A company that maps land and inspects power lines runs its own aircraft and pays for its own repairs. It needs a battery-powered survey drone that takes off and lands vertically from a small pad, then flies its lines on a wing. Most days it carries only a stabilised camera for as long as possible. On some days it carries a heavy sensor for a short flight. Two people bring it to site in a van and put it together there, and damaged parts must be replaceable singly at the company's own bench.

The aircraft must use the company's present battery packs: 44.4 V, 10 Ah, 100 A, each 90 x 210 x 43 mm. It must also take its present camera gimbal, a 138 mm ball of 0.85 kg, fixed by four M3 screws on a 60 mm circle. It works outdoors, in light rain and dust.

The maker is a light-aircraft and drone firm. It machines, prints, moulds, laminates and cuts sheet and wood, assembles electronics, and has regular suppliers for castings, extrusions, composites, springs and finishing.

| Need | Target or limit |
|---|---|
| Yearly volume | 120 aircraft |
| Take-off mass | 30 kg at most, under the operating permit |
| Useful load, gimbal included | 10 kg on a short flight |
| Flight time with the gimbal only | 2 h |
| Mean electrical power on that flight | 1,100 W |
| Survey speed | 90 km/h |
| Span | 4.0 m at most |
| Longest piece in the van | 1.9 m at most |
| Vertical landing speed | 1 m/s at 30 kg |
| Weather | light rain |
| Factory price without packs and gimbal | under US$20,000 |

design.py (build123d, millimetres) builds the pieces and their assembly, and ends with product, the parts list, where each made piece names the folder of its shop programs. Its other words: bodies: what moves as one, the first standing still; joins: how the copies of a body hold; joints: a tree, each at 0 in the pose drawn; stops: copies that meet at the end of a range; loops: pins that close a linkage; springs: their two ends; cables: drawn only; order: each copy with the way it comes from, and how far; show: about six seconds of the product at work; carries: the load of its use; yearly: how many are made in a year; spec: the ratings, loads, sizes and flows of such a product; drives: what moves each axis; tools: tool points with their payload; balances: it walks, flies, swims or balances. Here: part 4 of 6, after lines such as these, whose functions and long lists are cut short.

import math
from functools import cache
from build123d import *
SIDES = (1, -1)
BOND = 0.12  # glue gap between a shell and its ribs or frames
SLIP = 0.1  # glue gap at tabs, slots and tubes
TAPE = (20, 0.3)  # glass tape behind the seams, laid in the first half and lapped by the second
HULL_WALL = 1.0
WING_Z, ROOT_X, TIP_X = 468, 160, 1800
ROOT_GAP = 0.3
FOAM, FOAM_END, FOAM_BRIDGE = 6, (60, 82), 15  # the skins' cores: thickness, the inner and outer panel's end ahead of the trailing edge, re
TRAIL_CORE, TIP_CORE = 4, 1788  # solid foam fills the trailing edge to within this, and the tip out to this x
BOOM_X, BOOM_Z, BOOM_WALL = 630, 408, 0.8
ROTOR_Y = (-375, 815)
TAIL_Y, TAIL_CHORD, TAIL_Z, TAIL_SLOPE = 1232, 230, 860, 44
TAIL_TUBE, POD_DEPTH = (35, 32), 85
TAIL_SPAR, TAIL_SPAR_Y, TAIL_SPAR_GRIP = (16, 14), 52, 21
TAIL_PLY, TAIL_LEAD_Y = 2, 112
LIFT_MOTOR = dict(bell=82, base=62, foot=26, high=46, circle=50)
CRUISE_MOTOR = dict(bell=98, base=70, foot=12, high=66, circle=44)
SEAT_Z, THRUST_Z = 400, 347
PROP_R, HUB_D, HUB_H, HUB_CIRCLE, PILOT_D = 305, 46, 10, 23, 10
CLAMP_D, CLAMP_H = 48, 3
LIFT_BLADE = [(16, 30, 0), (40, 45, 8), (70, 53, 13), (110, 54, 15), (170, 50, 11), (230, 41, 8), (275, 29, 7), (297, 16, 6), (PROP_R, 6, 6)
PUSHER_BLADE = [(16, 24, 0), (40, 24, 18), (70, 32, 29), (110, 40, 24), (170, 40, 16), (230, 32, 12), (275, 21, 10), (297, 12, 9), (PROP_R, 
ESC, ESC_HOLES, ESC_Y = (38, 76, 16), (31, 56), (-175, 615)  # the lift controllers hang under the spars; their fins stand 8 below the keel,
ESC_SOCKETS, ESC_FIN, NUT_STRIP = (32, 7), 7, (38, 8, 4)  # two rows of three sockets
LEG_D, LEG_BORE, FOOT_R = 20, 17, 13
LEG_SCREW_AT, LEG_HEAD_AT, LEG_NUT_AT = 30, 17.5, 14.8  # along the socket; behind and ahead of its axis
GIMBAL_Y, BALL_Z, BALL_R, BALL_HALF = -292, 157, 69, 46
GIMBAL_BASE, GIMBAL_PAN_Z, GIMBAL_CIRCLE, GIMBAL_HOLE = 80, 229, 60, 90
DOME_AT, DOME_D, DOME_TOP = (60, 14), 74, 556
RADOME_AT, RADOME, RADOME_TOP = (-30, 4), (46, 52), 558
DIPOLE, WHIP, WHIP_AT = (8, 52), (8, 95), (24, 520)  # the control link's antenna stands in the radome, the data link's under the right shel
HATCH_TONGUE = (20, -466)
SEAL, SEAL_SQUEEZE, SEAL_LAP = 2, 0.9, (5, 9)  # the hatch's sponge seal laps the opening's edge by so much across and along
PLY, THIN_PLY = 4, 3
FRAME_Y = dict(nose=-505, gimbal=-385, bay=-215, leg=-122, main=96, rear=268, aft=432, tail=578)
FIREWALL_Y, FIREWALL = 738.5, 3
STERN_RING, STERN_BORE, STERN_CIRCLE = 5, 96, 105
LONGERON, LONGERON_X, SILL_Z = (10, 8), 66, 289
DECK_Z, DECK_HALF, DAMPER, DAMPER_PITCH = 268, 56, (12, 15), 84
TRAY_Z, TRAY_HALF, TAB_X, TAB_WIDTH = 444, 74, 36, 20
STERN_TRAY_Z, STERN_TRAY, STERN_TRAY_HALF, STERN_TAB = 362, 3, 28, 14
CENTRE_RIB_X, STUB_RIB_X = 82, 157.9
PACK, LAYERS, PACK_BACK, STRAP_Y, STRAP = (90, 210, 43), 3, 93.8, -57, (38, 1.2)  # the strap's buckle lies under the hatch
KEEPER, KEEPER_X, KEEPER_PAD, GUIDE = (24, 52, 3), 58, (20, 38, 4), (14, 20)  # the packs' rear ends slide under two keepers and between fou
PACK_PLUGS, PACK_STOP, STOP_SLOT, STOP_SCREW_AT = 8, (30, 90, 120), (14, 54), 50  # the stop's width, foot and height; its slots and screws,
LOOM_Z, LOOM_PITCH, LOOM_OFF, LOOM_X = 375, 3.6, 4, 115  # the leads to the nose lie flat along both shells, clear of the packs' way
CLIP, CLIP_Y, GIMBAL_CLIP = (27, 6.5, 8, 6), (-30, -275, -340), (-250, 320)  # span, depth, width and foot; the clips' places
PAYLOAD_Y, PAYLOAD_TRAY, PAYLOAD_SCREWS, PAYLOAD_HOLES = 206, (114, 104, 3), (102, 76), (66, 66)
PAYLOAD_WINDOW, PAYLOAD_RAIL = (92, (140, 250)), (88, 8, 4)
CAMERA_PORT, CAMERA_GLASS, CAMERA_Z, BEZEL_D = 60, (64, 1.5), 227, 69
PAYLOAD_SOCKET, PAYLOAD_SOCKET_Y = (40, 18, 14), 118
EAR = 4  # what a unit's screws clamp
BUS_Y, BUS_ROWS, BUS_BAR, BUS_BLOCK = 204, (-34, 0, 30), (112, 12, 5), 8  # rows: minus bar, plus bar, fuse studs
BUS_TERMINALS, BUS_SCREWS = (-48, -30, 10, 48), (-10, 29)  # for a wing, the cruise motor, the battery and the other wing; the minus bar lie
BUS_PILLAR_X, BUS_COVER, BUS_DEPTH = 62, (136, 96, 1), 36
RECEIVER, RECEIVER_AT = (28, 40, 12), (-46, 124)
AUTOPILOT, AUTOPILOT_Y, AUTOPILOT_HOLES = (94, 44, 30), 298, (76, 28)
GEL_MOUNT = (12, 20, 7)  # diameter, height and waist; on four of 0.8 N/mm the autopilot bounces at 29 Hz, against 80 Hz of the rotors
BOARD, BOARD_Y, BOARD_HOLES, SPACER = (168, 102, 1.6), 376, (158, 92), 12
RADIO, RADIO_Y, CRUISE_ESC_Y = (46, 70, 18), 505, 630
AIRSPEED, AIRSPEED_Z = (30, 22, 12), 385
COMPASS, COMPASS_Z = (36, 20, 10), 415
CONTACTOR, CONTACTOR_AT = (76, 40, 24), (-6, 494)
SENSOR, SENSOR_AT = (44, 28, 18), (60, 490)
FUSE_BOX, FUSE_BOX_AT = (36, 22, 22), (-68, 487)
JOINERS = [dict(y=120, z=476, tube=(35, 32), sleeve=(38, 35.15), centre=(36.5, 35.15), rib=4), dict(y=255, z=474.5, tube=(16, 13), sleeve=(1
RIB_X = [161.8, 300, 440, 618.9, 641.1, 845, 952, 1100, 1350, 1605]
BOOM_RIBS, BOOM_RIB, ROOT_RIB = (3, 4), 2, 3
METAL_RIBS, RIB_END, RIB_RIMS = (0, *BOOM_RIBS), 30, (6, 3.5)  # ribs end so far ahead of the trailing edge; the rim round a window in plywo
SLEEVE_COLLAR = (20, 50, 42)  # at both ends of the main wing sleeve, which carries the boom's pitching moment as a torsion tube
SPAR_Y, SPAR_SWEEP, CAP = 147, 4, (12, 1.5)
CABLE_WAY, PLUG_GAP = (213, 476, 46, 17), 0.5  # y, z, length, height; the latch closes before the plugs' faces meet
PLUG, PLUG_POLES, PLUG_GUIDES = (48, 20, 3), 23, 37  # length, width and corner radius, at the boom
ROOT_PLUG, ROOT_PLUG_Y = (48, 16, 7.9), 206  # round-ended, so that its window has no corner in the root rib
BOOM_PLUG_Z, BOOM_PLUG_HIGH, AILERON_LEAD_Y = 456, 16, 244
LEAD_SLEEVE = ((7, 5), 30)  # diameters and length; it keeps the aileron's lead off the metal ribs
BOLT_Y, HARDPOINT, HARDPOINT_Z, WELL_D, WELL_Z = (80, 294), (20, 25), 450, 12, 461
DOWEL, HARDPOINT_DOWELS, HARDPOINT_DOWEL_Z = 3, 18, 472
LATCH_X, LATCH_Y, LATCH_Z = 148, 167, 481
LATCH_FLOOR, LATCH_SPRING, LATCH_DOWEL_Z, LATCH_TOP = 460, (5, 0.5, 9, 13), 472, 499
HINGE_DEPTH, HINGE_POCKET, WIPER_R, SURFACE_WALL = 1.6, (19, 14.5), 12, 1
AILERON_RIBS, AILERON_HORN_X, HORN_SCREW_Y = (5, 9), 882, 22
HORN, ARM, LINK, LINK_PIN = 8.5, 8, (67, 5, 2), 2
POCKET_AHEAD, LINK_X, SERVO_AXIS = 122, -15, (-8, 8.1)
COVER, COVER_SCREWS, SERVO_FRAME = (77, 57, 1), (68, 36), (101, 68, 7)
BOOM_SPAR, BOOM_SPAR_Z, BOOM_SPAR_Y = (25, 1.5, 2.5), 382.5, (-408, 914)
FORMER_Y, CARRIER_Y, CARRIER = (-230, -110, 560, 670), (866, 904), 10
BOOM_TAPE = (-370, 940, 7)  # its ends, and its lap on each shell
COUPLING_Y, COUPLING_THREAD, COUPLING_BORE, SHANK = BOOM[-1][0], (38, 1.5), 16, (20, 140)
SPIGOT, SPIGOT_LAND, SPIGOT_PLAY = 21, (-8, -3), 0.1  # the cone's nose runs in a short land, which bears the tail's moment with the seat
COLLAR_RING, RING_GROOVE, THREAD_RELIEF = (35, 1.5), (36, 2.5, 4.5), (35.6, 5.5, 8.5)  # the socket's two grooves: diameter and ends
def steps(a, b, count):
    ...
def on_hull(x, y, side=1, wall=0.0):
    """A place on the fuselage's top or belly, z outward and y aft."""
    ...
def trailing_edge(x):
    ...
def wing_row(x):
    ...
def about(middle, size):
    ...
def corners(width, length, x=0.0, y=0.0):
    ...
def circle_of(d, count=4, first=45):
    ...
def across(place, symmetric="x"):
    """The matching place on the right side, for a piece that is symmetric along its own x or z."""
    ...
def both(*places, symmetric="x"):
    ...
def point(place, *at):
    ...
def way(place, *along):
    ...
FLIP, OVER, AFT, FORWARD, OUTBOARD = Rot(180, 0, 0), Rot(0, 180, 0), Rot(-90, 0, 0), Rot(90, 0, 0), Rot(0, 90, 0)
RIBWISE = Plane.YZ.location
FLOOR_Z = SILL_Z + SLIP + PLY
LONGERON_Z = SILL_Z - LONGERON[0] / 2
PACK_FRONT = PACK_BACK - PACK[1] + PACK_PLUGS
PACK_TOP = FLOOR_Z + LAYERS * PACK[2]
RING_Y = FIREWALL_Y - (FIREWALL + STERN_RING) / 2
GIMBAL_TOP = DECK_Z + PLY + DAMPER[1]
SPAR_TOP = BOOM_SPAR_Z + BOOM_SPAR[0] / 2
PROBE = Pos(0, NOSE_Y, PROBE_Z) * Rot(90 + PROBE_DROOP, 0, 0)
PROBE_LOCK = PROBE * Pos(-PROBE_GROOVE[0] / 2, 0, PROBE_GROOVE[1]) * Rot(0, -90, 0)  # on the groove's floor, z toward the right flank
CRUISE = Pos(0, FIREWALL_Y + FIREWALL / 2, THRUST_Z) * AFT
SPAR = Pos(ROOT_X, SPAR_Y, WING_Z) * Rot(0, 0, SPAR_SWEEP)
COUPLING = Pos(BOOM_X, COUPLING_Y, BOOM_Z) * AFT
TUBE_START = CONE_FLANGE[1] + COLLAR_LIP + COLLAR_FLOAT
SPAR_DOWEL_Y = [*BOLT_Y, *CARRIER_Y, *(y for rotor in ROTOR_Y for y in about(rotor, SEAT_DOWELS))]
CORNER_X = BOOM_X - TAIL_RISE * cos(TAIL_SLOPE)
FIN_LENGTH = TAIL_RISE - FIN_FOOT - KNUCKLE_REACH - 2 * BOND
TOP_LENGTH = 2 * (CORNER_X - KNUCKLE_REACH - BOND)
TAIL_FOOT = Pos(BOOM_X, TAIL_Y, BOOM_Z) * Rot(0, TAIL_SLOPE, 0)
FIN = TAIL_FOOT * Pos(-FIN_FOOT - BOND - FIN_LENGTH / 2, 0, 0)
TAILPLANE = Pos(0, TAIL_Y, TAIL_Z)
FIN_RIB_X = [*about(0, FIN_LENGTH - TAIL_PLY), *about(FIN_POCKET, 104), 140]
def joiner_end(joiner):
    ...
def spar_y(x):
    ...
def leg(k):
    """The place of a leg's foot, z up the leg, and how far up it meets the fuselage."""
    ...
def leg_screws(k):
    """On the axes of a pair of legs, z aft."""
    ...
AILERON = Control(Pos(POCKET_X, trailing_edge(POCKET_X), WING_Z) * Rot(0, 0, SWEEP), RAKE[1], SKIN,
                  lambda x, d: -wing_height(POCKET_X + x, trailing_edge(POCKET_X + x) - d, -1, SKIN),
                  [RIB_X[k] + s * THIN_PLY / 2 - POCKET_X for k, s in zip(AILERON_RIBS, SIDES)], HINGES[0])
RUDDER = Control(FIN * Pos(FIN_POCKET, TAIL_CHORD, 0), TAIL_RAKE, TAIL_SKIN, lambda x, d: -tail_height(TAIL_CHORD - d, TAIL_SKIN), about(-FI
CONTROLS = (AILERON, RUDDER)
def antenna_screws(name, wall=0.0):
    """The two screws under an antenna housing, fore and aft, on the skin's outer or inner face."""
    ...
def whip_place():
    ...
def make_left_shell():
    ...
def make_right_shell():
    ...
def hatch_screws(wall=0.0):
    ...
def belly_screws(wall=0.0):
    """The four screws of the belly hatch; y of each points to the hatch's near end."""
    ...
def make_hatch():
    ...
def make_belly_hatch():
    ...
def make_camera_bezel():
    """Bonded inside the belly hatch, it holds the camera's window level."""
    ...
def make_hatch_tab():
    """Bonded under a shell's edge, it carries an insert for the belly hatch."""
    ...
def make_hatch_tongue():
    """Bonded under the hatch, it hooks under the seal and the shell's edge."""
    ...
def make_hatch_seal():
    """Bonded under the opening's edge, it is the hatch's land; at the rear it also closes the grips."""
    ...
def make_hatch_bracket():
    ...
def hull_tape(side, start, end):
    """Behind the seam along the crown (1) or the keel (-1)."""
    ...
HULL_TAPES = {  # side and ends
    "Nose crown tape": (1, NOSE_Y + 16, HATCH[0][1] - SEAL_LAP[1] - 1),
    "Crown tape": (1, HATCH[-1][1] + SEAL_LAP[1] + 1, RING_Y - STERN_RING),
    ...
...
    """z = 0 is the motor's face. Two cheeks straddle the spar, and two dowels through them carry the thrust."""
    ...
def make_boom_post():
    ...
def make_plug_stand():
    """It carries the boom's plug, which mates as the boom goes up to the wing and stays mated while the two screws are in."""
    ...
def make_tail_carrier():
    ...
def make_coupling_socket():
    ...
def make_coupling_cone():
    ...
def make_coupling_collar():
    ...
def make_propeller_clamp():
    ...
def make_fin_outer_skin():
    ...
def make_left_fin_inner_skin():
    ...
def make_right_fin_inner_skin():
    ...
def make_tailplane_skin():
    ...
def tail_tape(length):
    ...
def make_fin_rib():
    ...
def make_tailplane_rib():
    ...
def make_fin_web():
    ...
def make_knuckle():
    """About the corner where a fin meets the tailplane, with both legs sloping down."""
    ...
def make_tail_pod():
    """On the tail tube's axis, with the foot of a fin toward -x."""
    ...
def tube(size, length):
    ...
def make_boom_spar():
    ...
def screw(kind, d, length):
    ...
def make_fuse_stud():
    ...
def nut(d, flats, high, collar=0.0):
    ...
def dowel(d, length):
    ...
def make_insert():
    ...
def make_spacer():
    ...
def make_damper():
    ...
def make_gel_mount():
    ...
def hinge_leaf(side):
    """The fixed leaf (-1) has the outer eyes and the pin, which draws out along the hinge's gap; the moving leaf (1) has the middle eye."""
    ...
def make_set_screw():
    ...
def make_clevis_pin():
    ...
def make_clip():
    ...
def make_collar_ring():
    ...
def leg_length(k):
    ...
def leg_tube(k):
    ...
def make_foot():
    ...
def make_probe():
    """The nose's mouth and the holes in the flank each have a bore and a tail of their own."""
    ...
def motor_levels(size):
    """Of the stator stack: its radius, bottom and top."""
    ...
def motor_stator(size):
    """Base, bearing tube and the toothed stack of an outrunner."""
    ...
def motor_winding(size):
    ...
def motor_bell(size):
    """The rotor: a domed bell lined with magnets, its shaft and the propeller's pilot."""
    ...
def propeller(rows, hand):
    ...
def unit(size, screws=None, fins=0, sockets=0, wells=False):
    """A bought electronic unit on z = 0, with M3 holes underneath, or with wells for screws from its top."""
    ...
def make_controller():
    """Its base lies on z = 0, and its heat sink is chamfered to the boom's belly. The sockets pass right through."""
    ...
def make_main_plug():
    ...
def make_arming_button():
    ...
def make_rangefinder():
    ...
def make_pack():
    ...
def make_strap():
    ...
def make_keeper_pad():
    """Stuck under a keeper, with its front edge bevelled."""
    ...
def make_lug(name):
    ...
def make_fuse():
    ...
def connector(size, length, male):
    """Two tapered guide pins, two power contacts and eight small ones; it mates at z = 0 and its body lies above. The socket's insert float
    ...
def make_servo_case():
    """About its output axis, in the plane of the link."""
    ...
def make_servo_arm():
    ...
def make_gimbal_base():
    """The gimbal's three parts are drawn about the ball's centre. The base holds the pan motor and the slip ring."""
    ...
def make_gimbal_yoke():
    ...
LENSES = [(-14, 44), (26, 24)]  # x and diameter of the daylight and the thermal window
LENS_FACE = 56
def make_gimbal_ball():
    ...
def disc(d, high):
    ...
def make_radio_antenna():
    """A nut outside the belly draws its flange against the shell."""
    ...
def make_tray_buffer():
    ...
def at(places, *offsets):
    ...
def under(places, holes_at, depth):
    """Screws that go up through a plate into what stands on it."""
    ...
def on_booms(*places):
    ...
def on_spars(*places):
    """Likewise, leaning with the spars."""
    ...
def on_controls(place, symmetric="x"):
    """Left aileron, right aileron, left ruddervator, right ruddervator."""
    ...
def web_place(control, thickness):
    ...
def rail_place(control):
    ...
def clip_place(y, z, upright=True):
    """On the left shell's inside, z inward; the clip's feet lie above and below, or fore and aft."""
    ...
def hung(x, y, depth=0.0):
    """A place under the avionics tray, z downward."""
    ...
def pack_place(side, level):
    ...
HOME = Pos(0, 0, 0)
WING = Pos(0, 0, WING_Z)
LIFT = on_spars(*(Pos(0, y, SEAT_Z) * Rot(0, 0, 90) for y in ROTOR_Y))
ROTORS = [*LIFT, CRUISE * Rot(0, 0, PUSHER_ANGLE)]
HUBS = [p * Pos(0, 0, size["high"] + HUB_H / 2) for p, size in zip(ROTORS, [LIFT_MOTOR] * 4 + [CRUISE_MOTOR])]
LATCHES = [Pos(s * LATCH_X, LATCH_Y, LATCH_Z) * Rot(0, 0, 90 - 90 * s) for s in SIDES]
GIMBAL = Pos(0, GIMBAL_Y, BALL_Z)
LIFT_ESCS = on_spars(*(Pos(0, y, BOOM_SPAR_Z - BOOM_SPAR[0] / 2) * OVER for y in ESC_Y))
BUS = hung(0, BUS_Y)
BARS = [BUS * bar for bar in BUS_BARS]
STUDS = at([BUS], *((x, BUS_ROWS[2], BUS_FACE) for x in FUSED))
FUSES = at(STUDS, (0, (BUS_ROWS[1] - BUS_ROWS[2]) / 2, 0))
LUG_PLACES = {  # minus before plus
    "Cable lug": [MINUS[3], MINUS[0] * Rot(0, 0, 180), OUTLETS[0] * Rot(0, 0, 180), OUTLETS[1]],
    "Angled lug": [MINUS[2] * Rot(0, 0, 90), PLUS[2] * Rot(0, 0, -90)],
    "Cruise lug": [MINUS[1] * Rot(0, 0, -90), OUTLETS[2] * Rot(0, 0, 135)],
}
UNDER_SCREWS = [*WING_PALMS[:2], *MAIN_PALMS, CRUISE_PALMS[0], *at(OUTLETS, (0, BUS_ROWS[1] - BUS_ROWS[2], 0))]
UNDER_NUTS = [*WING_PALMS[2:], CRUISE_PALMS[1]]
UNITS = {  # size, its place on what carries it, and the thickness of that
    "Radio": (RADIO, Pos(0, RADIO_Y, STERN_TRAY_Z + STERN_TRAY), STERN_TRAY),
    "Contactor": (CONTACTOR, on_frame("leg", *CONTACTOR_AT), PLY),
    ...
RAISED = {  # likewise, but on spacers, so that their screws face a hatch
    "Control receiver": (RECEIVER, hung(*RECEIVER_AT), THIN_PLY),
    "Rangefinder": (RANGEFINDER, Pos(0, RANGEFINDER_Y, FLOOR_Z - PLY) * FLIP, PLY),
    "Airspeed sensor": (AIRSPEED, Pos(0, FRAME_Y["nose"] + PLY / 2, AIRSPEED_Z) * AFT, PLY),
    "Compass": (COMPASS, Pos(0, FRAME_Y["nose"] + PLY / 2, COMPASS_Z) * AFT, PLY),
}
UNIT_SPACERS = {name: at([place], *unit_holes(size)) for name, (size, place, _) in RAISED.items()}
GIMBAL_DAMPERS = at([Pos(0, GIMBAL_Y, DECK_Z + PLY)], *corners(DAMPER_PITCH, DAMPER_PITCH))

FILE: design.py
GEL_MOUNTS = at([hung(0, AUTOPILOT_Y)], *corners(*AUTOPILOT_HOLES))
SPACERS = at([hung(0, BOARD_Y)], *corners(*BOARD_HOLES))
BAR_SCREWS = at(BARS, *((x, 0, 0) for x in BUS_SCREWS))
BLOCK_SCREWS = [hung(x, y) for x, y in bus_block_screws()]
CRUISE_ESC = Pos(0, CRUISE_ESC_Y, STERN_TRAY_Z + STERN_TRAY)
ROOT_JOINT = Pos(ROOT_X - 0.8, ROOT_PLUG_Y, CABLE_WAY[1]) * RIBWISE
BOOM_JOINT = Pos(0, CABLE_WAY[0], BOOM_PLUG_Z) * Rot(0, 0, 90)
KEEPERS = [Pos(s * KEEPER_X, FRAME_Y["main"] - PLY / 2, PACK_TOP) for s in SIDES]
PAYLOAD = Pos(0, PAYLOAD_Y, FLOOR_Z - PLY)
SMALL_SCREWS = {  # all M3 x 8, by what they hold
    **{name: under([place], unit_holes(size), depth) for name, (size, place, depth) in UNITS.items()},
    **{f"{name} spacers": under(UNIT_SPACERS[name], [(0, 0)], depth) for name, (_, _, depth) in RAISED.items()},
    **{name: at(places, (0, 0, SPACER + EAR)) for name, places in UNIT_SPACERS.items()},
    "plate": at(GIMBAL_DAMPERS, (0, 0, DAMPER[1] + 2)),
    "autopilot": at(GEL_MOUNTS, (0, 0, GEL_MOUNT[1] + EAR)),
    "firewall": at([CRUISE], *circle_of(STERN_CIRCLE)),
    "deck": under(GIMBAL_DAMPERS, [(0, 0)], PLY),
    "gimbal": at([Pos(0, GIMBAL_Y, GIMBAL_TOP + 2)], *circle_of(GIMBAL_CIRCLE)),
    "tray": under(GEL_MOUNTS + SPACERS + BLOCK_SCREWS, [(0, 0)], THIN_PLY),
    "board": at(SPACERS, (0, 0, SPACER + BOARD[2])),
    "bus cover": at(BLOCK_SCREWS, (0, 0, BUS_DEPTH + BUS_COVER[2])),
    "cruise controller": at([CRUISE_ESC], *((x, y, EAR) for x, y in corners(*ESC_HOLES))),
}

PLACES = {
    **dict.fromkeys(("Left shell", "Right shell", "Hatch", "Belly hatch", "Hatch bracket", "Hatch seal", "Camera bezel", "Nose bush", "GNSS dome", "Radome", "Front yoke", "Rear yoke", *HULL_TAPES), [HOME]),
    **{f"{name.capitalize()} frame": [Pos(0, y, 0) * FORWARD] for name, y in FRAME_Y.items()},
    "Stern ring": [Pos(0, RING_Y, 0) * FORWARD],
    "Pack stop": [Pos(0, PACK_FRONT, FLOOR_Z)],
    "Stop screw": [Pos(x, y, FLOOR_Z + PLY) for x, y in stop_screws()],
    "Pack keeper": KEEPERS,
    "Keeper pad": at(KEEPERS, (0, -4, KEEPER[2])),
    "Pack guide": both(*(Pos(PACK[0] + 1, FRAME_Y["main"] - PLY / 2 - SLIP, FLOOR_Z + level * PACK[2]) for level in range(1, LAYERS)), symmetric="z"),
    "Loom clip": both(*(clip_place(y, LOOM_Z) for y in CLIP_Y), clip_place(*GIMBAL_CLIP, False)),
    "Payload tray": at([PAYLOAD], (0, 0, -PAYLOAD_TRAY[2] / 2)),
    "Payload rail": at([PAYLOAD], *(Pos(x, 0, PLY + PAYLOAD_RAIL[2] / 2) * Rot(0, 0, 90) for x in about(0, PAYLOAD_SCREWS[0]))),
    "Payload screw": under([PAYLOAD], corners(*PAYLOAD_SCREWS), PAYLOAD_TRAY[2]),
    "Camera window": [Pos(0, PAYLOAD_Y, CAMERA_Z + SLIP)],
    "Nut strip": [*on_spars(*(Pos(0, y, SPAR_TOP + NUT_STRIP[2] / 2) for middle in ESC_Y for y in about(middle, ESC_HOLES[1]))), Pos(0, PACK_FRONT - STOP_SCREW_AT, FLOOR_Z - PLY - NUT_STRIP[2] / 2)],
    "Firewall": [Pos(0, FIREWALL_Y, 0) * FORWARD],
    "Longeron": [Pos(s * LONGERON_X, FRAME_Y["bay"] - 6, LONGERON_Z) * AFT for s in SIDES],
    "Floor": [Pos(0, 0, FLOOR_Z - PLY / 2)],
    "Gimbal deck": [Pos(0, 0, DECK_Z + PLY / 2)],
    "Gimbal plate": [Pos(0, GIMBAL_Y, GIMBAL_TOP + 1)],
    "Avionics tray": [Pos(0, 0, TRAY_Z + THIN_PLY / 2)],
    "Stern tray": [Pos(0, 0, STERN_TRAY_Z + STERN_TRAY / 2)],
    "Tray buffer": [Pos(0, FRAME_Y["aft"] + PLY / 2, STERN_TRAY_Z + STERN_TRAY / 2) * AFT],
    "Centre rib": [Pos(s * CENTRE_RIB_X, 0, 0) * RIBWISE for s in SIDES],
    "Stub rib": [Pos(s * STUB_RIB_X, 0, WING_Z) * RIBWISE for s in SIDES],
    "Hatch tab": at(belly_screws(HULL_WALL + BOND / 2), (0, 9, 0)),
    "Hatch tongue": [on_hull(s * HATCH_TONGUE[0], HATCH_TONGUE[1]) * Pos(0, 0, -HULL_WALL - 0.5) for s in SIDES],
    "Insert": belly_screws(HULL_WALL + 2 * BOND) + hatch_screws(HULL_WALL + 2.5 * BOND) + at(BAR_SCREWS, (0, 0, -BUS_BAR[2])) + at(BLOCK_SCREWS, FLIP, (0, 0, BUS_DEPTH)) + at([PROBE_LOCK], (0, 0, 6)),
    "Thumb screw": belly_screws(-SLIP) + hatch_screws(-1.5 * SLIP),
    "Antenna screw": at(antenna_screws("dome", HULL_WALL + SLIP) + antenna_screws("radome", HULL_WALL + SLIP), FLIP),
    "GNSS receiver": [Pos(*DOME_AT, DOME_TOP - 20 - SLIP)],
    "Control antenna": [Pos(*RADOME_AT, RADOME_TOP - 1.6 - SLIP - DIPOLE[1])],
    "Radio antenna": [whip_place() * Pos(0, 0, -HULL_WALL - 3 * BOND)],
    "Antenna nut": [whip_place() * Pos(0, 0, SLIP)],
    "Pitot probe": [PROBE],
    "Probe screw": at([PROBE_LOCK], (0, 0, 6)),
    "Leg screw": at(leg_screws(0) + leg_screws(1), (0, 0, LEG_HEAD_AT)),
    "Leg nut": at(leg_screws(0) + leg_screws(1), Pos(0, 0, -LEG_NUT_AT) * FLIP),
    "Front leg": both(leg(0)[0]),
    "Rear leg": both(leg(1)[0]),
    "Left leg fairing": [leg(0)[0]],
    "Right leg fairing": [across(leg(0)[0])],
    "Foot": both(leg(0)[0]) + both(leg(1)[0]),
    "Damper": GIMBAL_DAMPERS,
    "Gel mount": GEL_MOUNTS,
    **dict.fromkeys(("Gimbal base", "Gimbal yoke", "Gimbal ball"), [GIMBAL]),
    **{name: [GIMBAL * Pos(x, 0, -LENS_FACE)] for name, (x, _) in zip(("Daylight window", "Thermal window"), LENSES)},
    "Battery pack": [pack_place(s, level) for level in range(LAYERS) for s in SIDES],
    "Battery strap": [Pos(0, STRAP_Y, 0)],
    "Bus block": [BUS],
    "Bus bar": at(BARS, (0, 0, -BUS_BAR[2] / 2)),
    "Bus cover": [BUS * Pos(0, 0, BUS_DEPTH + BUS_COVER[2] / 2)],
    "Bar screw": BAR_SCREWS,
    "Wing fuse": FUSES[:2],
    "Cruise fuse": FUSES[2:],
    "Fuse stud": at(STUDS, FLIP),
    **LUG_PLACES,
    "Terminal washer": UNDER_SCREWS + UNDER_NUTS,
    "Terminal screw": at(UNDER_SCREWS, (0, 0, 0.5)),
    "Stud nut": at(UNDER_NUTS, (0, 0, 0.5)),
    "Autopilot": [hung(0, AUTOPILOT_Y, GEL_MOUNT[1])],
    "Spacer": SPACERS + [p for places in UNIT_SPACERS.values() for p in places],
    "Power board": [hung(0, BOARD_Y, SPACER)],
    **{name: [place * Pos(0, 0, SPACER)] for name, (_, place, _) in RAISED.items()},
    **{name: [place] for name, (_, place, _) in UNITS.items()},
    "Small screw": [p for places in SMALL_SCREWS.values() for p in places],
    "Latch housing": LATCHES,
    "Latch plate": at(LATCHES, RIBWISE),
    "Latch button": LATCHES,
    "Latch spring": at(LATCHES, (0, 0, LATCH_FLOOR - LATCH_Z)),
    "Latch dowel": at(LATCHES, *(Pos(-7, y, LATCH_DOWEL_Z - LATCH_Z) * OUTBOARD for y in about(0, 10))),
    "Latch pin": both(Pos(ROOT_X + ROOT_GAP, LATCH_Y, LATCH_Z) * Rot(0, -90, 0)),
    "Latch washer": both(Pos(ROOT_X + ROOT_GAP + ROOT_RIB, LATCH_Y, LATCH_Z) * OUTBOARD),
    "Latch nut": both(Pos(ROOT_X + ROOT_GAP + ROOT_RIB + 1, LATCH_Y, LATCH_Z) * OUTBOARD),
    "Root socket": both(ROOT_JOINT * Rot(0, 180, 0)),
    "Root plug": both(ROOT_JOINT * Pos(0, 0, PLUG_GAP)),
    "Boom socket": on_booms(BOOM_JOINT),
    "Boom plug": on_booms(BOOM_JOINT * Rot(0, 180, 0)),
    "Plug stand": [Pos(s * BOOM_X, CABLE_WAY[0], 0) * Rot(0, 0, 90 - 90 * s) for s in SIDES],
    **{f"{name} joiner": [Pos(0.5 - joiner_end(j), j["y"], j["z"]) * OUTBOARD] for name, j in zip(("Main", "Rear"), JOINERS)},
    **{f"{name} centre sleeve": [Pos(-STUB_RIB_X - PLY / 2, j["y"], j["z"]) * OUTBOARD] for name, j in zip(("Main", "Rear"), JOINERS)},
    **{f"{name} wing sleeve": both(Pos(ROOT_X + ROOT_GAP, j["y"], j["z"]) * OUTBOARD) for name, j in zip(("Main", "Rear"), JOINERS)},
    **dict.fromkeys(("Left upper skin", "Left lower skin", "Right upper skin", "Right lower skin", "Left wing tape", "Right wing tape", *CORES, *SOLID_CORES), [WING]),
    "Lead sleeve": both(Pos(BOOM_X - LEAD_SLEEVE[1] / 2, AILERON_LEAD_Y, CABLE_WAY[1]) * Rot(0, 90, 0)),
    "Sleeve collar": both(*(Pos(x, JOINERS[0]["y"], JOINERS[0]["z"]) * RIBWISE for x in (RIB_X[0] + (ROOT_RIB + SLEEVE_COLLAR[0]) / 2 + SLIP, BOOM_X)), symmetric="z"),
    **{f"Wing rib {k + 1}": [Pos(s * x, 0, WING_Z) * RIBWISE for s in SIDES] for k, x in enumerate(RIB_X)},
    **dict.fromkeys(("Spar web", "Outer spar web", "Upper spar cap", "Lower spar cap"), both(SPAR * FORWARD, symmetric="z")),
    "Spar block": both(Pos(BOOM_X, spar_y(BOOM_X), WING_Z + lap_height(BOOM_X)), symmetric="z"),
    "Rear web": both(web_place(AILERON, THIN_PLY), symmetric="z"),
    "Front hardpoint": on_booms(Pos(0, BOLT_Y[0], HARDPOINT_Z)),
    "Rear hardpoint": on_booms(Pos(0, BOLT_Y[1], HARDPOINT_Z)),
    "Hardpoint dowel": on_booms(*(Pos(-12, y, z) * OUTBOARD for y, z in hardpoint_dowels())),
    "Boom screw": on_booms(*(Pos(0, y, WELL_Z) for y in BOLT_Y)),
    **{f"{hand} {name}": [place] for control, name in zip(CONTROLS, ("aileron", "ruddervator")) for hand, place in zip(("Left", "Right"), both(control.hinge))},
    **dict.fromkeys(("Fixed leaf", "Moving leaf", "Hinge block"), [p for c in CONTROLS for p in both(*(c.hinge * Pos(x, 0, 0) for x in hinge_places(c)))]),
    "Aileron rail": both(rail_place(AILERON)),
    "Ruddervator rail": both(rail_place(RUDDER)),
    "Horn": on_controls(lambda c: c.hinge),
    "Horn screw": on_controls(lambda c: c.hinge * Pos(0, HORN_SCREW_Y, HINGE_DEPTH)),
    "Link": on_controls(lambda c: c.link, "z"),
    "Link pin": on_controls(lambda c: c.horn_pin * Pos(4, 0, 0) * Rot(0, -90, 0)),
    "Clevis pin": on_controls(lambda c: c.arm_pin * Pos(-4, 0, 0) * OUTBOARD),
    "Clevis clip": [p for c in CONTROLS for p in (Plane(point(pin, s * 4.12, 0, 0), way(pin, 0, 1, 0), way(pin, s, 0, 0)).location for s, pin in zip(SIDES, both(c.arm_pin)))],
    "Left servo frame": [c.pocket for c in CONTROLS],
    "Right servo frame": [across(c.pocket) for c in CONTROLS],
    "Servo case": on_controls(lambda c: c.servo, "z"),
    "Servo arm": [p for c in CONTROLS for p in (c.arm, across(c.arm) * Rot(0, 0, 180))],
    "Servo screw": [p for c in CONTROLS for p in both(*(c.pocket * Pos(x, y, SERVO_AXIS[1] - 1.2) * FLIP for x, y in servo_lugs()))],
    "Servo cover": on_controls(lambda c: c.pocket * Pos(0, 0, -COVER[2] / 2)),
    "Cover screw": [p for c in CONTROLS for p in both(*under([c.pocket], corners(*COVER_SCREWS), COVER[2]))],
    **dict.fromkeys(("Boom top", "Boom belly", "Left boom tape", "Right boom tape"), on_booms(Pos(0, 0, BOOM_Z))),
    "Boom spar": on_spars(Pos(0, BOOM_SPAR_Y[0], BOOM_SPAR_Z) * AFT),
    "Boom former": both(*(Pos(BOOM_X, y, BOOM_Z) * FORWARD for y in FORMER_Y), symmetric="z"),
    "Boom post": both(*(Pos(BOOM_X, y, BOOM_SPAR_Z) * FORWARD for y in BOLT_Y), symmetric="z"),
    "Tail carrier": on_spars(*(Pos(0, y, BOOM_SPAR_Z) * FORWARD for y in CARRIER_Y)),
    "Motor seat": on_spars(*(Pos(0, y, SEAT_Z) for y in ROTOR_Y)),
    "Spar dowel": on_spars(*(Pos(-15, y, BOOM_SPAR_Z) * OUTBOARD for y in SPAR_DOWEL_Y)),
    "Motor controller": [*LIFT_ESCS, CRUISE_ESC],
    "Controller screw": at(LIFT_ESCS, *((x, y, EAR) for x, y in corners(*ESC_HOLES))),
    **dict.fromkeys(("Lift stator", "Lift winding", "Lift bell"), LIFT),
    "Lift bearing": at(LIFT, HOME, (0, 0, motor_levels(LIFT_MOTOR)[2] - 6)),
    "Lift motor screw": under(LIFT, circle_of(LIFT_MOTOR["circle"]), SEAT_Z - SPAR_TOP - SLIP),
    **dict.fromkeys(("Cruise stator", "Cruise winding"), [CRUISE]),
    "Cruise bell": ROTORS[4:],
    "Cruise bearing": at([CRUISE], HOME, (0, 0, motor_levels(CRUISE_MOTOR)[2] - 6)),
    "Cruise motor screw": under([CRUISE], circle_of(CRUISE_MOTOR["circle"]), FIREWALL),
    "Clockwise propeller": [HUBS[0], HUBS[3]],
    "Anticlockwise propeller": [HUBS[1], HUBS[2]],
    "Pusher propeller": [HUBS[4] * FLIP],
    "Propeller clamp": at(HUBS, (0, 0, (HUB_H + CLAMP_H) / 2)),
    "Propeller screw": at(HUBS, *((x, y, HUB_H / 2 + CLAMP_H) for x, y in circle_of(HUB_CIRCLE))),
    **dict.fromkeys(("Coupling socket", "Coupling cone", "Coupling collar"), both(COUPLING)),
    "Collar ring": at(both(COUPLING), (0, 0, sum(RING_GROOVE[1:]) / 2)),
    "Tail socket": at(both(COUPLING), (0, 0, SPIGOT_LAND[0] - 16)),
    "Tail plug": at(both(COUPLING), (0, 0, SPIGOT_LAND[0] - 2)),
    "Tail tube": at(both(COUPLING), (0, 0, TUBE_START)),
    "Tail pod": both(TAIL_FOOT, symmetric="z"),
    "Knuckle": [Pos(s * CORNER_X, TAIL_Y, TAIL_Z) * Rot(0, s * TAIL_SLOPE / 2, 0) for s in SIDES],
    "Fin outer skin": both(FIN),
    "Left fin inner skin": [FIN * Rot(0, 180, 0)],
    "Right fin inner skin": [across(FIN) * Rot(0, 180, 0)],
    "Tailplane skin": [TAILPLANE, TAILPLANE * Rot(0, 180, 0)],
    "Fin tape": both(FIN),
    "Tailplane tape": [TAILPLANE],
    "Fin spar": both(FIN * Pos(-FIN_LENGTH / 2 - TAIL_SPAR_GRIP, TAIL_SPAR_Y, 0) * OUTBOARD),
    "Tailplane spar": [TAILPLANE * Pos(-TOP_LENGTH / 2 - TAIL_SPAR_GRIP, TAIL_SPAR_Y, 0) * OUTBOARD],
    "Fin rib": both(*(FIN * Pos(x, 0, 0) * RIBWISE for x in FIN_RIB_X), symmetric="z"),
    "Tailplane rib": [TAILPLANE * Pos(x, 0, 0) * RIBWISE for x in (0, *about(0, TOP_LENGTH - TAIL_PLY))],
    "Fin web": both(web_place(RUDDER, TAIL_PLY), symmetric="z"),
}


def copies(name, piece):
    return [place * piece for place in PLACES[name]]


LONGERON_LENGTH = FRAME_Y["aft"] - FRAME_Y["bay"] + 12
TAIL_TUBE_LENGTH = TAIL_Y + POD_DEPTH - COUPLING_Y - TUBE_START - BOND


if __name__ == "__main__":
    assembly = Compound(children=[
        *copies("Left shell", make_left_shell()),  # Left shell
        *copies("Right shell", make_right_shell()),  # Right shell
        *copies("Hatch", make_hatch()),  # Hatch
        *copies("Belly hatch", make_belly_hatch()),  # Belly hatch
        *copies("Camera bezel", make_camera_bezel()),  # Camera bezel
        *copies("Hatch tab", make_hatch_tab()),  # Hatch tab
        *copies("Hatch tongue", make_hatch_tongue()),  # Hatch tongue
        *copies("Hatch bracket", make_hatch_bracket()),  # Hatch bracket
        *copies("Nose bush", make_nose_bush()),  # Nose bush
        *copies("GNSS dome", make_gnss_dome()),  # GNSS dome
        *copies("Radome", make_radome()),  # Radome
        *copies("Nose frame", make_nose_frame()),  # Nose frame
        *copies("Gimbal frame", make_gimbal_frame()),  # Gimbal frame
        *copies("Bay frame", make_bay_frame()),  # Bay frame
        *copies("Leg frame", make_leg_frame()),  # Leg frame
        *copies("Main frame", make_main_frame()),  # Main frame
        *copies("Rear frame", make_rear_frame()),  # Rear frame
        *copies("Aft frame", make_aft_frame()),  # Aft frame
        *copies("Tail frame", make_tail_frame()),  # Tail frame
        *copies("Stern ring", make_stern_ring()),  # Stern ring
        *copies("Firewall", make_firewall()),  # Firewall
        *copies("Floor", make_floor()),  # Floor
        *copies("Pack stop", make_pack_stop()),  # Pack stop
        *copies("Pack keeper", make_pack_keeper()),  # Pack keeper
        *copies("Pack guide", make_pack_guide()),  # Pack guide
        *copies("Loom clip", make_loom_clip()),  # Loom clip
        *copies("Payload tray", make_payload_tray()),  # Payload tray

        *copies("Payload rail", make_payload_rail()),  # Payload rail
        *copies("Nut strip", make_nut_strip()),  # Nut strip
        *copies("Gimbal deck", make_gimbal_deck()),  # Gimbal deck
        *copies("Gimbal plate", make_gimbal_plate()),  # Gimbal plate
        *copies("Avionics tray", make_avionics_tray()),  # Avionics tray
        *copies("Stern tray", make_stern_tray()),  # Stern tray
        *copies("Centre rib", make_centre_rib()),  # Centre rib
        *copies("Stub rib", make_stub_rib()),  # Stub rib
        *copies("Front yoke", make_front_yoke()),  # Front yoke
        *copies("Rear yoke", make_rear_yoke()),  # Rear yoke
        *copies("Left leg fairing", make_left_leg_fairing()),  # Left leg fairing
        *copies("Right leg fairing", make_right_leg_fairing()),  # Right leg fairing
        *copies("Bus block", make_bus_block()),  # Bus block
        *copies("Bus bar", make_bus_bar()),  # Bus bar
        *copies("Bus cover", make_bus_cover()),  # Bus cover
        *copies("Power board", make_power_board()),  # Power board
        *copies("Latch housing", make_latch_housing()),  # Latch housing
        *copies("Latch plate", make_latch_plate()),  # Latch plate
        *copies("Latch button", make_latch_button()),  # Latch button
        *copies("Latch spring", make_latch_spring()),  # Latch spring
        *copies("Latch pin", make_latch_pin()),  # Latch pin
        *copies("Left upper skin", make_left_upper_skin()),  # Left upper skin
        *copies("Left lower skin", make_left_lower_skin()),  # Left lower skin
        *copies("Right upper skin", make_right_upper_skin()),  # Right upper skin
        *copies("Right lower skin", make_right_lower_skin()),  # Right lower skin
        *copies("Spar web", make_spar_web()),  # Spar web
        *copies("Outer spar web", make_outer_spar_web()),  # Outer spar web
        *copies("Spar block", make_spar_block()),  # Spar block
        *copies("Rear web", make_rear_web()),  # Rear web
        *copies("Sleeve collar", make_sleeve_collar()),  # Sleeve collar
        *copies("Front hardpoint", make_front_hardpoint()),  # Front hardpoint
        *copies("Rear hardpoint", make_rear_hardpoint()),  # Rear hardpoint
        *copies("Left aileron", make_left_aileron()),  # Left aileron
        *copies("Right aileron", make_right_aileron()),  # Right aileron
        *copies("Left ruddervator", make_left_ruddervator()),  # Left ruddervator
        *copies("Right ruddervator", make_right_ruddervator()),  # Right ruddervator
        *copies("Hinge block", make_hinge_block()),  # Hinge block
        *copies("Aileron rail", make_aileron_rail()),  # Aileron rail
        *copies("Ruddervator rail", make_ruddervator_rail()),  # Ruddervator rail
        *copies("Horn", make_horn()),  # Horn
        *copies("Link", make_link()),  # Link
        *copies("Left servo frame", make_left_servo_frame()),  # Left servo frame
        *copies("Right servo frame", make_right_servo_frame()),  # Right servo frame
        *copies("Servo cover", make_servo_cover()),  # Servo cover
        *copies("Boom top", make_boom_top()),  # Boom top
        *copies("Boom belly", make_boom_belly()),  # Boom belly
        *copies("Boom former", make_boom_former()),  # Boom former
        *copies("Boom post", make_boom_post()),  # Boom post
        *copies("Tail carrier", make_tail_carrier()),  # Tail carrier
        *copies("Motor seat", make_motor_seat()),  # Motor seat
        *copies("Plug stand", make_plug_stand()),  # Plug stand
        *copies("Propeller clamp", make_propeller_clamp()),  # Propeller clamp
        *copies("Coupling socket", make_coupling_socket()),  # Coupling socket
        *copies("Coupling cone", make_coupling_cone()),  # Coupling cone
        *copies("Coupling collar", make_coupling_collar()),  # Coupling collar
        *copies("Tail pod", make_tail_pod()),  # Tail pod
        *copies("Knuckle", make_knuckle()),  # Knuckle
        *copies("Fin outer skin", make_fin_outer_skin()),  # Fin outer skin
        *copies("Left fin inner skin", make_left_fin_inner_skin()),  # Left fin inner skin
        *copies("Right fin inner skin", make_right_fin_inner_skin()),  # Right fin inner skin
        *copies("Tailplane skin", make_tailplane_skin()),  # Tailplane skin
        *copies("Fin rib", make_fin_rib()),  # Fin rib
        *copies("Tailplane rib", make_tailplane_rib()),  # Tailplane rib
        *copies("Fin web", make_fin_web()),  # Fin web
        *copies("Wing rib 1", make_wing_rib(0)),  # Wing rib 1
        *copies("Wing rib 2", make_wing_rib(1)),  # Wing rib 2
        *copies("Wing rib 3", make_wing_rib(2)),  # Wing rib 3
        *copies("Wing rib 4", make_wing_rib(3)),  # Wing rib 4
        *copies("Wing rib 5", make_wing_rib(4)),  # Wing rib 5
        *copies("Wing rib 6", make_wing_rib(5)),  # Wing rib 6
        *copies("Wing rib 7", make_wing_rib(6)),  # Wing rib 7
        *copies("Wing rib 8", make_wing_rib(7)),  # Wing rib 8
        *copies("Wing rib 9", make_wing_rib(8)),  # Wing rib 9
        *copies("Wing rib 10", make_wing_rib(9)),  # Wing rib 10
        *copies("Longeron", tube(LONGERON, LONGERON_LENGTH)),  # Longeron
        *copies("Lead sleeve", tube(*LEAD_SLEEVE)),  # Lead sleeve
        *copies("Main joiner", tube(JOINERS[0]["tube"], 2 * joiner_end(JOINERS[0]) - 1)),  # Main joiner
        *copies("Main centre sleeve", tube(JOINERS[0]["centre"], 2 * STUB_RIB_X + PLY)),  # Main centre sleeve
        *copies("Main wing sleeve", tube(JOINERS[0]["sleeve"], joiner_end(JOINERS[0]) - ROOT_X - ROOT_GAP)),  # Main wing sleeve
        *copies("Rear joiner", tube(JOINERS[1]["tube"], 2 * joiner_end(JOINERS[1]) - 1)),  # Rear joiner
        *copies("Rear centre sleeve", tube(JOINERS[1]["centre"], 2 * STUB_RIB_X + PLY)),  # Rear centre sleeve
        *copies("Rear wing sleeve", tube(JOINERS[1]["sleeve"], joiner_end(JOINERS[1]) - ROOT_X - ROOT_GAP)),  # Rear wing sleeve
        *copies("Upper spar cap", spar_cap(1)),  # Upper spar cap
        *copies("Lower spar cap", spar_cap(-1)),  # Lower spar cap
        *copies("Left upper inner front core", make_core("Left upper inner front core")),  # Left upper inner front core
        *copies("Left upper inner rear core", make_core("Left upper inner rear core")),  # Left upper inner rear core
        *copies("Left upper outer front core", make_core("Left upper outer front core")),  # Left upper outer front core
        *copies("Left upper outer rear core", make_core("Left upper outer rear core")),  # Left upper outer rear core
        *copies("Left lower inner front core", make_core("Left lower inner front core")),  # Left lower inner front core
        *copies("Left lower inner rear core", make_core("Left lower inner rear core")),  # Left lower inner rear core
        *copies("Left lower outer front core", make_core("Left lower outer front core")),  # Left lower outer front core
        *copies("Left lower outer rear core", make_core("Left lower outer rear core")),  # Left lower outer rear core
        *copies("Right upper inner front core", make_core("Right upper inner front core")),  # Right upper inner front core
        *copies("Right upper inner rear core", make_core("Right upper inner rear core")),  # Right upper inner rear core
        *copies("Right upper outer front core", make_core("Right upper outer front core")),  # Right upper outer front core
        *copies("Right upper outer rear core", make_core("Right upper outer rear core")),  # Right upper outer rear core
        *copies("Right lower inner front core", make_core("Right lower inner front core")),  # Right lower inner front core
        *copies("Right lower inner rear core", make_core("Right lower inner rear core")),  # Right lower inner rear core
        *copies("Right lower outer front core", make_core("Right lower outer front core")),  # Right lower outer front core
        *copies("Right lower outer rear core", make_core("Right lower outer rear core")),  # Right lower outer rear core
        *copies("Left inner trailing core", make_solid_core("Left inner trailing core")),  # Left inner trailing core
        *copies("Left outer trailing core", make_solid_core("Left outer trailing core")),  # Left outer trailing core
        *copies("Left tip core", make_solid_core("Left tip core")),  # Left tip core
        *copies("Right inner trailing core", make_solid_core("Right inner trailing core")),  # Right inner trailing core
        *copies("Right outer trailing core", make_solid_core("Right outer trailing core")),  # Right outer trailing core
        *copies("Right tip core", make_solid_core("Right tip core")),  # Right tip core
        *copies("Nose crown tape", hull_tape(*HULL_TAPES["Nose crown tape"])),  # Nose crown tape
        *copies("Crown tape", hull_tape(*HULL_TAPES["Crown tape"])),  # Crown tape
        *copies("Nose keel tape", hull_tape(*HULL_TAPES["Nose keel tape"])),  # Nose keel tape
        *copies("Keel tape", hull_tape(*HULL_TAPES["Keel tape"])),  # Keel tape
        *copies("Stern keel tape", hull_tape(*HULL_TAPES["Stern keel tape"])),  # Stern keel tape
        *copies("Left wing tape", make_left_wing_tape()),  # Left wing tape
        *copies("Right wing tape", make_right_wing_tape()),  # Right wing tape
        *copies("Left boom tape", make_left_boom_tape()),  # Left boom tape
        *copies("Right boom tape", make_right_boom_tape()),  # Right boom tape
        *copies("Fin tape", tail_tape(FIN_LENGTH)),  # Fin tape
        *copies("Tailplane tape", tail_tape(TOP_LENGTH)),  # Tailplane tape
        *copies("Hatch seal", make_hatch_seal()),  # Hatch seal
        *copies("Tray buffer", make_tray_buffer()),  # Tray buffer
        *copies("Keeper pad", make_keeper_pad()),  # Keeper pad
        *copies("Boom spar", make_boom_spar()),  # Boom spar
        *copies("Tail tube", tube(TAIL_TUBE, TAIL_TUBE_LENGTH)),  # Tail tube
        *copies("Fin spar", tube(TAIL_SPAR, FIN_LENGTH + 2 * TAIL_SPAR_GRIP)),  # Fin spar
        *copies("Tailplane spar", tube(TAIL_SPAR, TOP_LENGTH + 2 * TAIL_SPAR_GRIP)),  # Tailplane spar
        *copies("Front leg", leg_tube(0)),  # Front leg
        *copies("Rear leg", leg_tube(1)),  # Rear leg
        *copies("Foot", make_foot()),  # Foot
        *copies("Pitot probe", make_probe()),  # Pitot probe
        *copies("Lift stator", motor_stator(LIFT_MOTOR)),  # Lift stator
        *copies("Lift winding", motor_winding(LIFT_MOTOR)),  # Lift winding
        *copies("Lift bell", motor_bell(LIFT_MOTOR)),  # Lift bell
        *copies("Lift bearing", tube((24, 12), 6)),  # Lift bearing
        *copies("Cruise stator", motor_stator(CRUISE_MOTOR)),  # Cruise stator
        *copies("Cruise winding", motor_winding(CRUISE_MOTOR)),  # Cruise winding
        *copies("Cruise bell", motor_bell(CRUISE_MOTOR)),  # Cruise bell
        *copies("Cruise bearing", tube((24, 12), 6)),  # Cruise bearing
        *copies("Clockwise propeller", propeller(LIFT_BLADE, -1)),  # Clockwise propeller
        *copies("Anticlockwise propeller", propeller(LIFT_BLADE, 1)),  # Anticlockwise propeller
        *copies("Pusher propeller", propeller(PUSHER_BLADE, 1)),  # Pusher propeller
        *copies("Motor controller", make_controller()),  # Motor controller
        *copies("Servo case", make_servo_case()),  # Servo case
        *copies("Servo arm", make_servo_arm()),  # Servo arm
        *copies("Fixed leaf", hinge_leaf(-1)),  # Fixed leaf
        *copies("Moving leaf", hinge_leaf(1)),  # Moving leaf
        *copies("Gimbal base", make_gimbal_base()),  # Gimbal base
        *copies("Gimbal yoke", make_gimbal_yoke()),  # Gimbal yoke
        *copies("Gimbal ball", make_gimbal_ball()),  # Gimbal ball
        *copies("Daylight window", disc(LENSES[0][1], 2)),  # Daylight window
        *copies("Thermal window", disc(LENSES[1][1], 2)),  # Thermal window
        *copies("Camera window", disc(*CAMERA_GLASS)),  # Camera window
        *copies("Battery pack", make_pack()),  # Battery pack
        *copies("Battery strap", make_strap()),  # Battery strap
        *copies("Autopilot", unit(AUTOPILOT, corners(*AUTOPILOT_HOLES), sockets=4, wells=True)),  # Autopilot
        *copies("Contactor", unit(CONTACTOR, fins=9)),  # Contactor
        *copies("Fuse box", unit(FUSE_BOX, sockets=2)),  # Fuse box
        *copies("Wing fuse", make_fuse()),  # Wing fuse
        *copies("Cruise fuse", make_fuse()),  # Cruise fuse
        *copies("Current sensor", unit(SENSOR)),  # Current sensor
        *copies("Compass", unit(COMPASS, sockets=1, wells=True)),  # Compass
        *copies("Control receiver", unit(RECEIVER, sockets=1, wells=True)),  # Control receiver
        *copies("Radio", unit(RADIO, fins=8)),  # Radio
        *copies("Rangefinder", make_rangefinder()),  # Rangefinder
        *copies("Airspeed sensor", unit(AIRSPEED, sockets=1, wells=True)),  # Airspeed sensor
        *copies("Main plug", make_main_plug()),  # Main plug
        *copies("Arming button", make_arming_button()),  # Arming button
        *copies("Payload socket", unit(PAYLOAD_SOCKET, sockets=2)),  # Payload socket
        *copies("GNSS receiver", disc(43, 12)),  # GNSS receiver
        *copies("Radio antenna", make_radio_antenna()),  # Radio antenna
        *copies("Antenna nut", nut(WHIP[0], 13, 5)),  # Antenna nut
        *copies("Control antenna", dowel(*DIPOLE)),  # Control antenna
        *copies("Root socket", connector(ROOT_PLUG, 14, False)),  # Root socket
        *copies("Root plug", connector(ROOT_PLUG, 15, True)),  # Root plug
        *copies("Boom socket", connector(PLUG, 27, False)),  # Boom socket
        *copies("Boom plug", connector(PLUG, BOOM_PLUG_HIGH, True)),  # Boom plug
        *copies("Tail socket", disc(COUPLING_BORE - 0.1, 14)),  # Tail socket
        *copies("Tail plug", disc(COUPLING_BORE - 0.1, 18)),  # Tail plug
        *copies("Cable lug", make_lug("Cable lug")),  # Cable lug
        *copies("Angled lug", make_lug("Angled lug")),  # Angled lug
        *copies("Cruise lug", make_lug("Cruise lug")),  # Cruise lug
        *copies("Damper", make_damper()),  # Damper
        *copies("Gel mount", make_gel_mount()),  # Gel mount
        *copies("Spacer", make_spacer()),  # Spacer
        *copies("Insert", make_insert()),  # Insert
        *copies("Small screw", screw("ISO7380", 3, 8)),  # Small screw
        *copies("Thumb screw", screw("DIN653", 3, 8)),  # Thumb screw
        *copies("Stop screw", screw("DIN653", 3, 16)),  # Stop screw
        *copies("Payload screw", screw("DIN653", 3, 12)),  # Payload screw
        *copies("Probe screw", make_set_screw()),  # Probe screw
        *copies("Controller screw", screw("ISO4762", 3, 35)),  # Controller screw
        *copies("Terminal screw", screw("ISO7380", 5, 10)),  # Terminal screw
        *copies("Fuse stud", make_fuse_stud()),  # Fuse stud
        *copies("Stud nut", nut(5, 8, 4.7)),  # Stud nut
        *copies("Terminal washer", tube((10, 5.3), 0.5)),  # Terminal washer
        *copies("Bar screw", screw("ISO7380", 3, 10)),  # Bar screw
        *copies("Leg screw", screw("ISO7380", 4, 40)),  # Leg screw
        *copies("Boom screw", screw("ISO4762", 6, 20)),  # Boom screw
        *copies("Lift motor screw", screw("ISO4762", 4, 12)),  # Lift motor screw
        *copies("Cruise motor screw", screw("ISO4762", 4, 10)),  # Cruise motor screw
        *copies("Propeller screw", screw("ISO4762", 3, 20)),  # Propeller screw
        *copies("Antenna screw", screw("TAPPING", 2.9, 9.5)),  # Antenna screw
        *copies("Horn screw", screw("TAPPING", 2.2, 6.5)),  # Horn screw
        *copies("Servo screw", screw("TAPPING", 2.2, 8)),  # Servo screw
        *copies("Cover screw", screw("TAPPING", 2.2, 6.5)),  # Cover screw
        *copies("Leg nut", nut(4, 7, 3.2, 1.8)),  # Leg nut
        *copies("Latch nut", nut(5, 8, 4.7, 1.5)),  # Latch nut
        *copies("Latch washer", tube((10, 5.3), 1)),  # Latch washer
        *copies("Latch dowel", dowel(2, 12)),  # Latch dowel
        *copies("Spar dowel", dowel(DOWEL, 30)),  # Spar dowel
        *copies("Hardpoint dowel", dowel(DOWEL, 24)),  # Hardpoint dowel
        *copies("Link pin", dowel(LINK_PIN, 8)),  # Link pin
        *copies("Clevis pin", make_clevis_pin()),  # Clevis pin
        *copies("Clevis clip", make_clip()),  # Clevis clip
        *copies("Collar ring", make_collar_ring()),  # Collar ring
    ])


# ---------------------------------------------------------------- the pieces

def made(material, finish, *names):
    return {name: {"folder": name.lower().replace(" ", "_"), "material": material, "finish": finish} for name in names}


def bought(what, material, finish, grams, *threads):
    return {"bought": what, "material": material, "finish": finish, "grams": round(grams, 1), **({"threads": list(threads)} if threads else {})}


def thread(d, pitch, start, end, place=(0, 0), male=False):
    return {"male": male, "d": d, "pitch": pitch, "from": [*place, start], "to": [*place, end]}


def tapped(d, start, end, places):
    return [thread(d, {3: 0.5, 4: 0.7}[d], start, end, place) for place in places]


def carbon(what, section, length, worked=""):
    return bought(f"carbon fibre {what}, {length:.0f} long{worked}", "carbon fibre", "black plastic", 0.00155 * section * length)


def carbon_tube(size, length, worked=""):
    return carbon(f"tube {size[0]} x {size[1]}", math.pi / 4 * (size[0] ** 2 - size[1] ** 2), length, worked)


def tape(length, width=TAPE[0]):
    return bought(f"glass tape {width} mm, {length:.0f} long, laid in epoxy", "fabric", "#dfe5d6 fabric", 0.0016 * TAPE[1] * width * length)


def solid_foam(k):
    """A solid core's entry, its mass worked out from the depth between the skins."""
    ends = (RIB_X[-1], TIP_CORE) if k == len(PANELS) else (RIB_X[PANELS[k][0]], RIB_X[min(PANELS[k][-1], AILERON_RIBS[0])])
    areas = [solid_section(x, tape_end(x) + 3 if k == len(PANELS) else trailing_edge(x) - FOAM_END[k], wing_row(x)[1] - TRAIL_CORE, 8).area for x in steps(*ends, 6)]
    return bought("rigid core foam block, 32 kg/m3, trimmed to the skins", "foam", "#ece6cf plastic", 32e-6 * sum(areas) / len(areas) * (ends[1] - ends[0]))


def foam(panel, aft):
    xs = steps(*core_span(panel), 20)
    plan = sum(back - front for x in xs for front, back in [core_edges(x, panel, aft)]) / len(xs) * (xs[-1] - xs[0])
    return bought(f"rigid core foam sheet {FOAM} mm, 32 kg/m3, trimmed to the skin", "foam", "#ece6cf plastic", 32e-6 * FOAM * plan)


def motor(name, what, size, grams):
    return {
        f"{name} stator": bought(what, "steel", "black paint", 0.4 * grams, *tapped(4, 0, 8.5, circle_of(size["circle"]))),
        f"{name} winding": bought(what, "copper", "copper", 0.2 * grams),
        f"{name} bell": bought(what, "aluminium", "#26282b paint", 0.4 * grams - 20, *tapped(3, size["high"], size["high"] - 7.5, circle_of(HUB_CIRCLE))),
        f"{name} bearing": bought(what, "steel", "steel", 10),
    }


def boxed(what, material, finish, grams, places=()):
    """An electronic unit, named by the material of its case, with M3 holes at places."""
    return bought(what, material, finish, grams, *tapped(3, 0, 7, places))


def plug(what, grams):
    return bought(what, "PA6", "black plastic", grams)


WHITE, BLACK, GREY = "white paint", "black paint", "#45484c paint"
SERVO_NAME = "digital wing servo 15 mm, steel gears, plug-in lead, 7.4 V 3 A, 2.4 N m"
HINGE_NAME = "pinned nylon hinge 15 x 26 for control surfaces, with a stainless pin that draws out"
GIMBAL_NAME = "camera gimbal with two direct-drive servo motors, encoders and slip ring, 12 V 15 W"

PIECES = {
    **made("PC", WHITE, "Left shell", "Right shell", "Hatch", "Belly hatch", "Left upper skin", "Left lower skin", "Right upper skin", "Right lower skin", "Boom top", "Boom belly",
           "Fin outer skin", "Left fin inner skin", "Right fin inner skin", "Tailplane skin", "Servo cover"),
    **made("PC", "clear", "Bus cover"),
    **made("ASA", WHITE, "Left aileron", "Right aileron", "Left ruddervator", "Right ruddervator"),
    **made("PA12", WHITE, "Nose bush", "Left leg fairing", "Right leg fairing", "Tail pod", "Knuckle"),
    **made("PA12", GREY, "GNSS dome", "Radome"),
    **made("PA12", BLACK, "Latch button"),
    **made("PA12", "white plastic", "Hatch tab", "Hatch tongue", "Hatch bracket", "Pack stop", "Front yoke", "Rear yoke", "Bus block", "Latch housing", "Sleeve collar", "Plug stand",
           "Horn", "Hinge block", "Left servo frame", "Right servo frame", "Spar block", "Pack keeper", "Pack guide", "Loom clip", "Camera bezel"),
    **made("plywood", "birch", *(f"{name.capitalize()} frame" for name in FRAME_Y), "Floor", "Gimbal deck", "Avionics tray", "Centre rib", "Stub rib", "Spar web", "Outer spar web", "Rear web",
           *(f"Wing rib {k + 1}" for k in range(len(RIB_X)) if k not in METAL_RIBS), "Aileron rail", "Ruddervator rail", "Boom former", "Fin rib", "Tailplane rib", "Fin web"),
    **made("aluminium 6061-T6", "aluminium", "Stern ring", "Firewall", "Stern tray", "Gimbal plate", "Payload tray", "Payload rail", "Propeller clamp", "Link"),
    **made("aluminium 6061-T6", "black anodised aluminium", "Front hardpoint", "Rear hardpoint", "Motor seat", "Boom post", "Tail carrier", "Nut strip"),  # anodised, as they lie on carbon
    **made("aluminium 7075-T6", "black anodised aluminium", "Coupling socket", "Coupling cone", "Coupling collar", *(f"Wing rib {k + 1}" for k in METAL_RIBS)),
    **made("stainless steel 304", "stainless steel", "Latch plate", "Latch spring"),
    **made("stainless steel 303", "stainless steel", "Latch pin"),
    **made("copper", "tin", "Bus bar"),
    **made("FR4", "green", "Power board"),
    "Longeron": carbon_tube(LONGERON, LONGERON_LENGTH),
    **{f"{name} joiner": carbon_tube(j["tube"], 2 * joiner_end(j) - 1) for name, j in zip(("Main", "Rear"), JOINERS)},
    **{f"{name} centre sleeve": carbon_tube(j["centre"], 2 * STUB_RIB_X + PLY) for name, j in zip(("Main", "Rear"), JOINERS)},
    **{f"{name} wing sleeve": carbon_tube(j["sleeve"], joiner_end(j) - ROOT_X - ROOT_GAP, lay) for name, j, lay in zip(("Main", "Rear"), JOINERS, (", braided at 45 degrees", ""))},
    **dict.fromkeys(("Upper spar cap", "Lower spar cap"), carbon(f"strip {CAP[0]} x {CAP[1]}", CAP[0] * CAP[1], SPAR_SPAN[1] - SPAR_SPAN[0])),
    "Boom spar": carbon(f"square tube {BOOM_SPAR[0]} x {BOOM_SPAR[1]}", 4 * (BOOM_SPAR[0] - BOOM_SPAR[1]) * BOOM_SPAR[1], BOOM_SPAR_Y[1] - BOOM_SPAR_Y[0], ", cross-drilled"),
    **{name: foam(panel, aft) for name, (_, _, panel, aft) in CORES.items()},
    **{name: solid_foam(k) for name, (_, k) in SOLID_CORES.items()},
    **{name: tape(end - start) for name, (_, start, end) in HULL_TAPES.items()},
    **dict.fromkeys(("Left wing tape", "Right wing tape"), tape(WING_TAPE[1] - WING_TAPE[0], 25)),
    **dict.fromkeys(("Left boom tape", "Right boom tape"), tape(BOOM_TAPE[1] - BOOM_TAPE[0], 15)),
    "Fin tape": tape(FIN_LENGTH),
    "Tailplane tape": tape(TOP_LENGTH),
    "Hatch seal": bought(f"EPDM sponge seal {SEAL} mm with a raised lip", "foam", "black rubber", 20),
    "Lead sleeve": bought("silicone rubber sleeve 7 x 5, 30 long, as a grommet", "rubber", "black rubber", 0.7),
    "Tray buffer": bought("self-adhesive foam pad 10 x 16 x 4", "foam", "black rubber", 0.1),
    "Keeper pad": bought("self-adhesive foam pad 20 x 38 x 4, bevelled", "foam", "black rubber", 0.4),
    "Tail tube": carbon_tube(TAIL_TUBE, TAIL_TUBE_LENGTH),
    "Fin spar": carbon_tube(TAIL_SPAR, FIN_LENGTH + 2 * TAIL_SPAR_GRIP),
    "Tailplane spar": carbon_tube(TAIL_SPAR, TOP_LENGTH + 2 * TAIL_SPAR_GRIP),
    **{name: bought(f"glass fibre spring tube {LEG_D} x {LEG_BORE}, {leg_length(k)} long, cross-drilled and notched", "glass fibre", "black plastic",
                    0.0019 * math.pi / 4 * (LEG_D ** 2 - LEG_BORE ** 2) * leg_length(k)) for k, name in enumerate(("Front leg", "Rear leg"))},  # they spring three times as far as carbon, and break before their sockets
    "Foot": bought("rubber end cap for 20 mm tube", "rubber", "black rubber", 9),
    "Pitot probe": bought("pitot-static tube 4 mm on a 10 mm body, with two 2 mm hose tails", "aluminium", "aluminium", 5),
    **motor("Lift", "brushless outrunner motor 82 mm, 190 rpm/V, 44.4 V 100 A peak", LIFT_MOTOR, 480),
    **motor("Cruise", "brushless outrunner motor 98 mm, 160 rpm/V, 44.4 V 60 A peak", CRUISE_MOTOR, 590),
    "Clockwise propeller": bought("carbon propeller 24 x 8 inch, clockwise", "carbon fibre", "#5d6064 plastic", 75),
    "Anticlockwise propeller": bought("carbon propeller 24 x 8 inch, anticlockwise", "carbon fibre", "#5d6064 plastic", 75),
    "Pusher propeller": bought("carbon propeller 24 x 12 inch", "carbon fibre", "#5d6064 plastic", 80),
    "Motor controller": boxed("sealed brushless motor controller 60 V 120 A with heat sink and plug-in leads", "aluminium", "aluminium", 105),
    "Servo case": bought(SERVO_NAME, "aluminium", BLACK, 37),
    "Servo arm": bought(SERVO_NAME, "aluminium", "aluminium", 3),
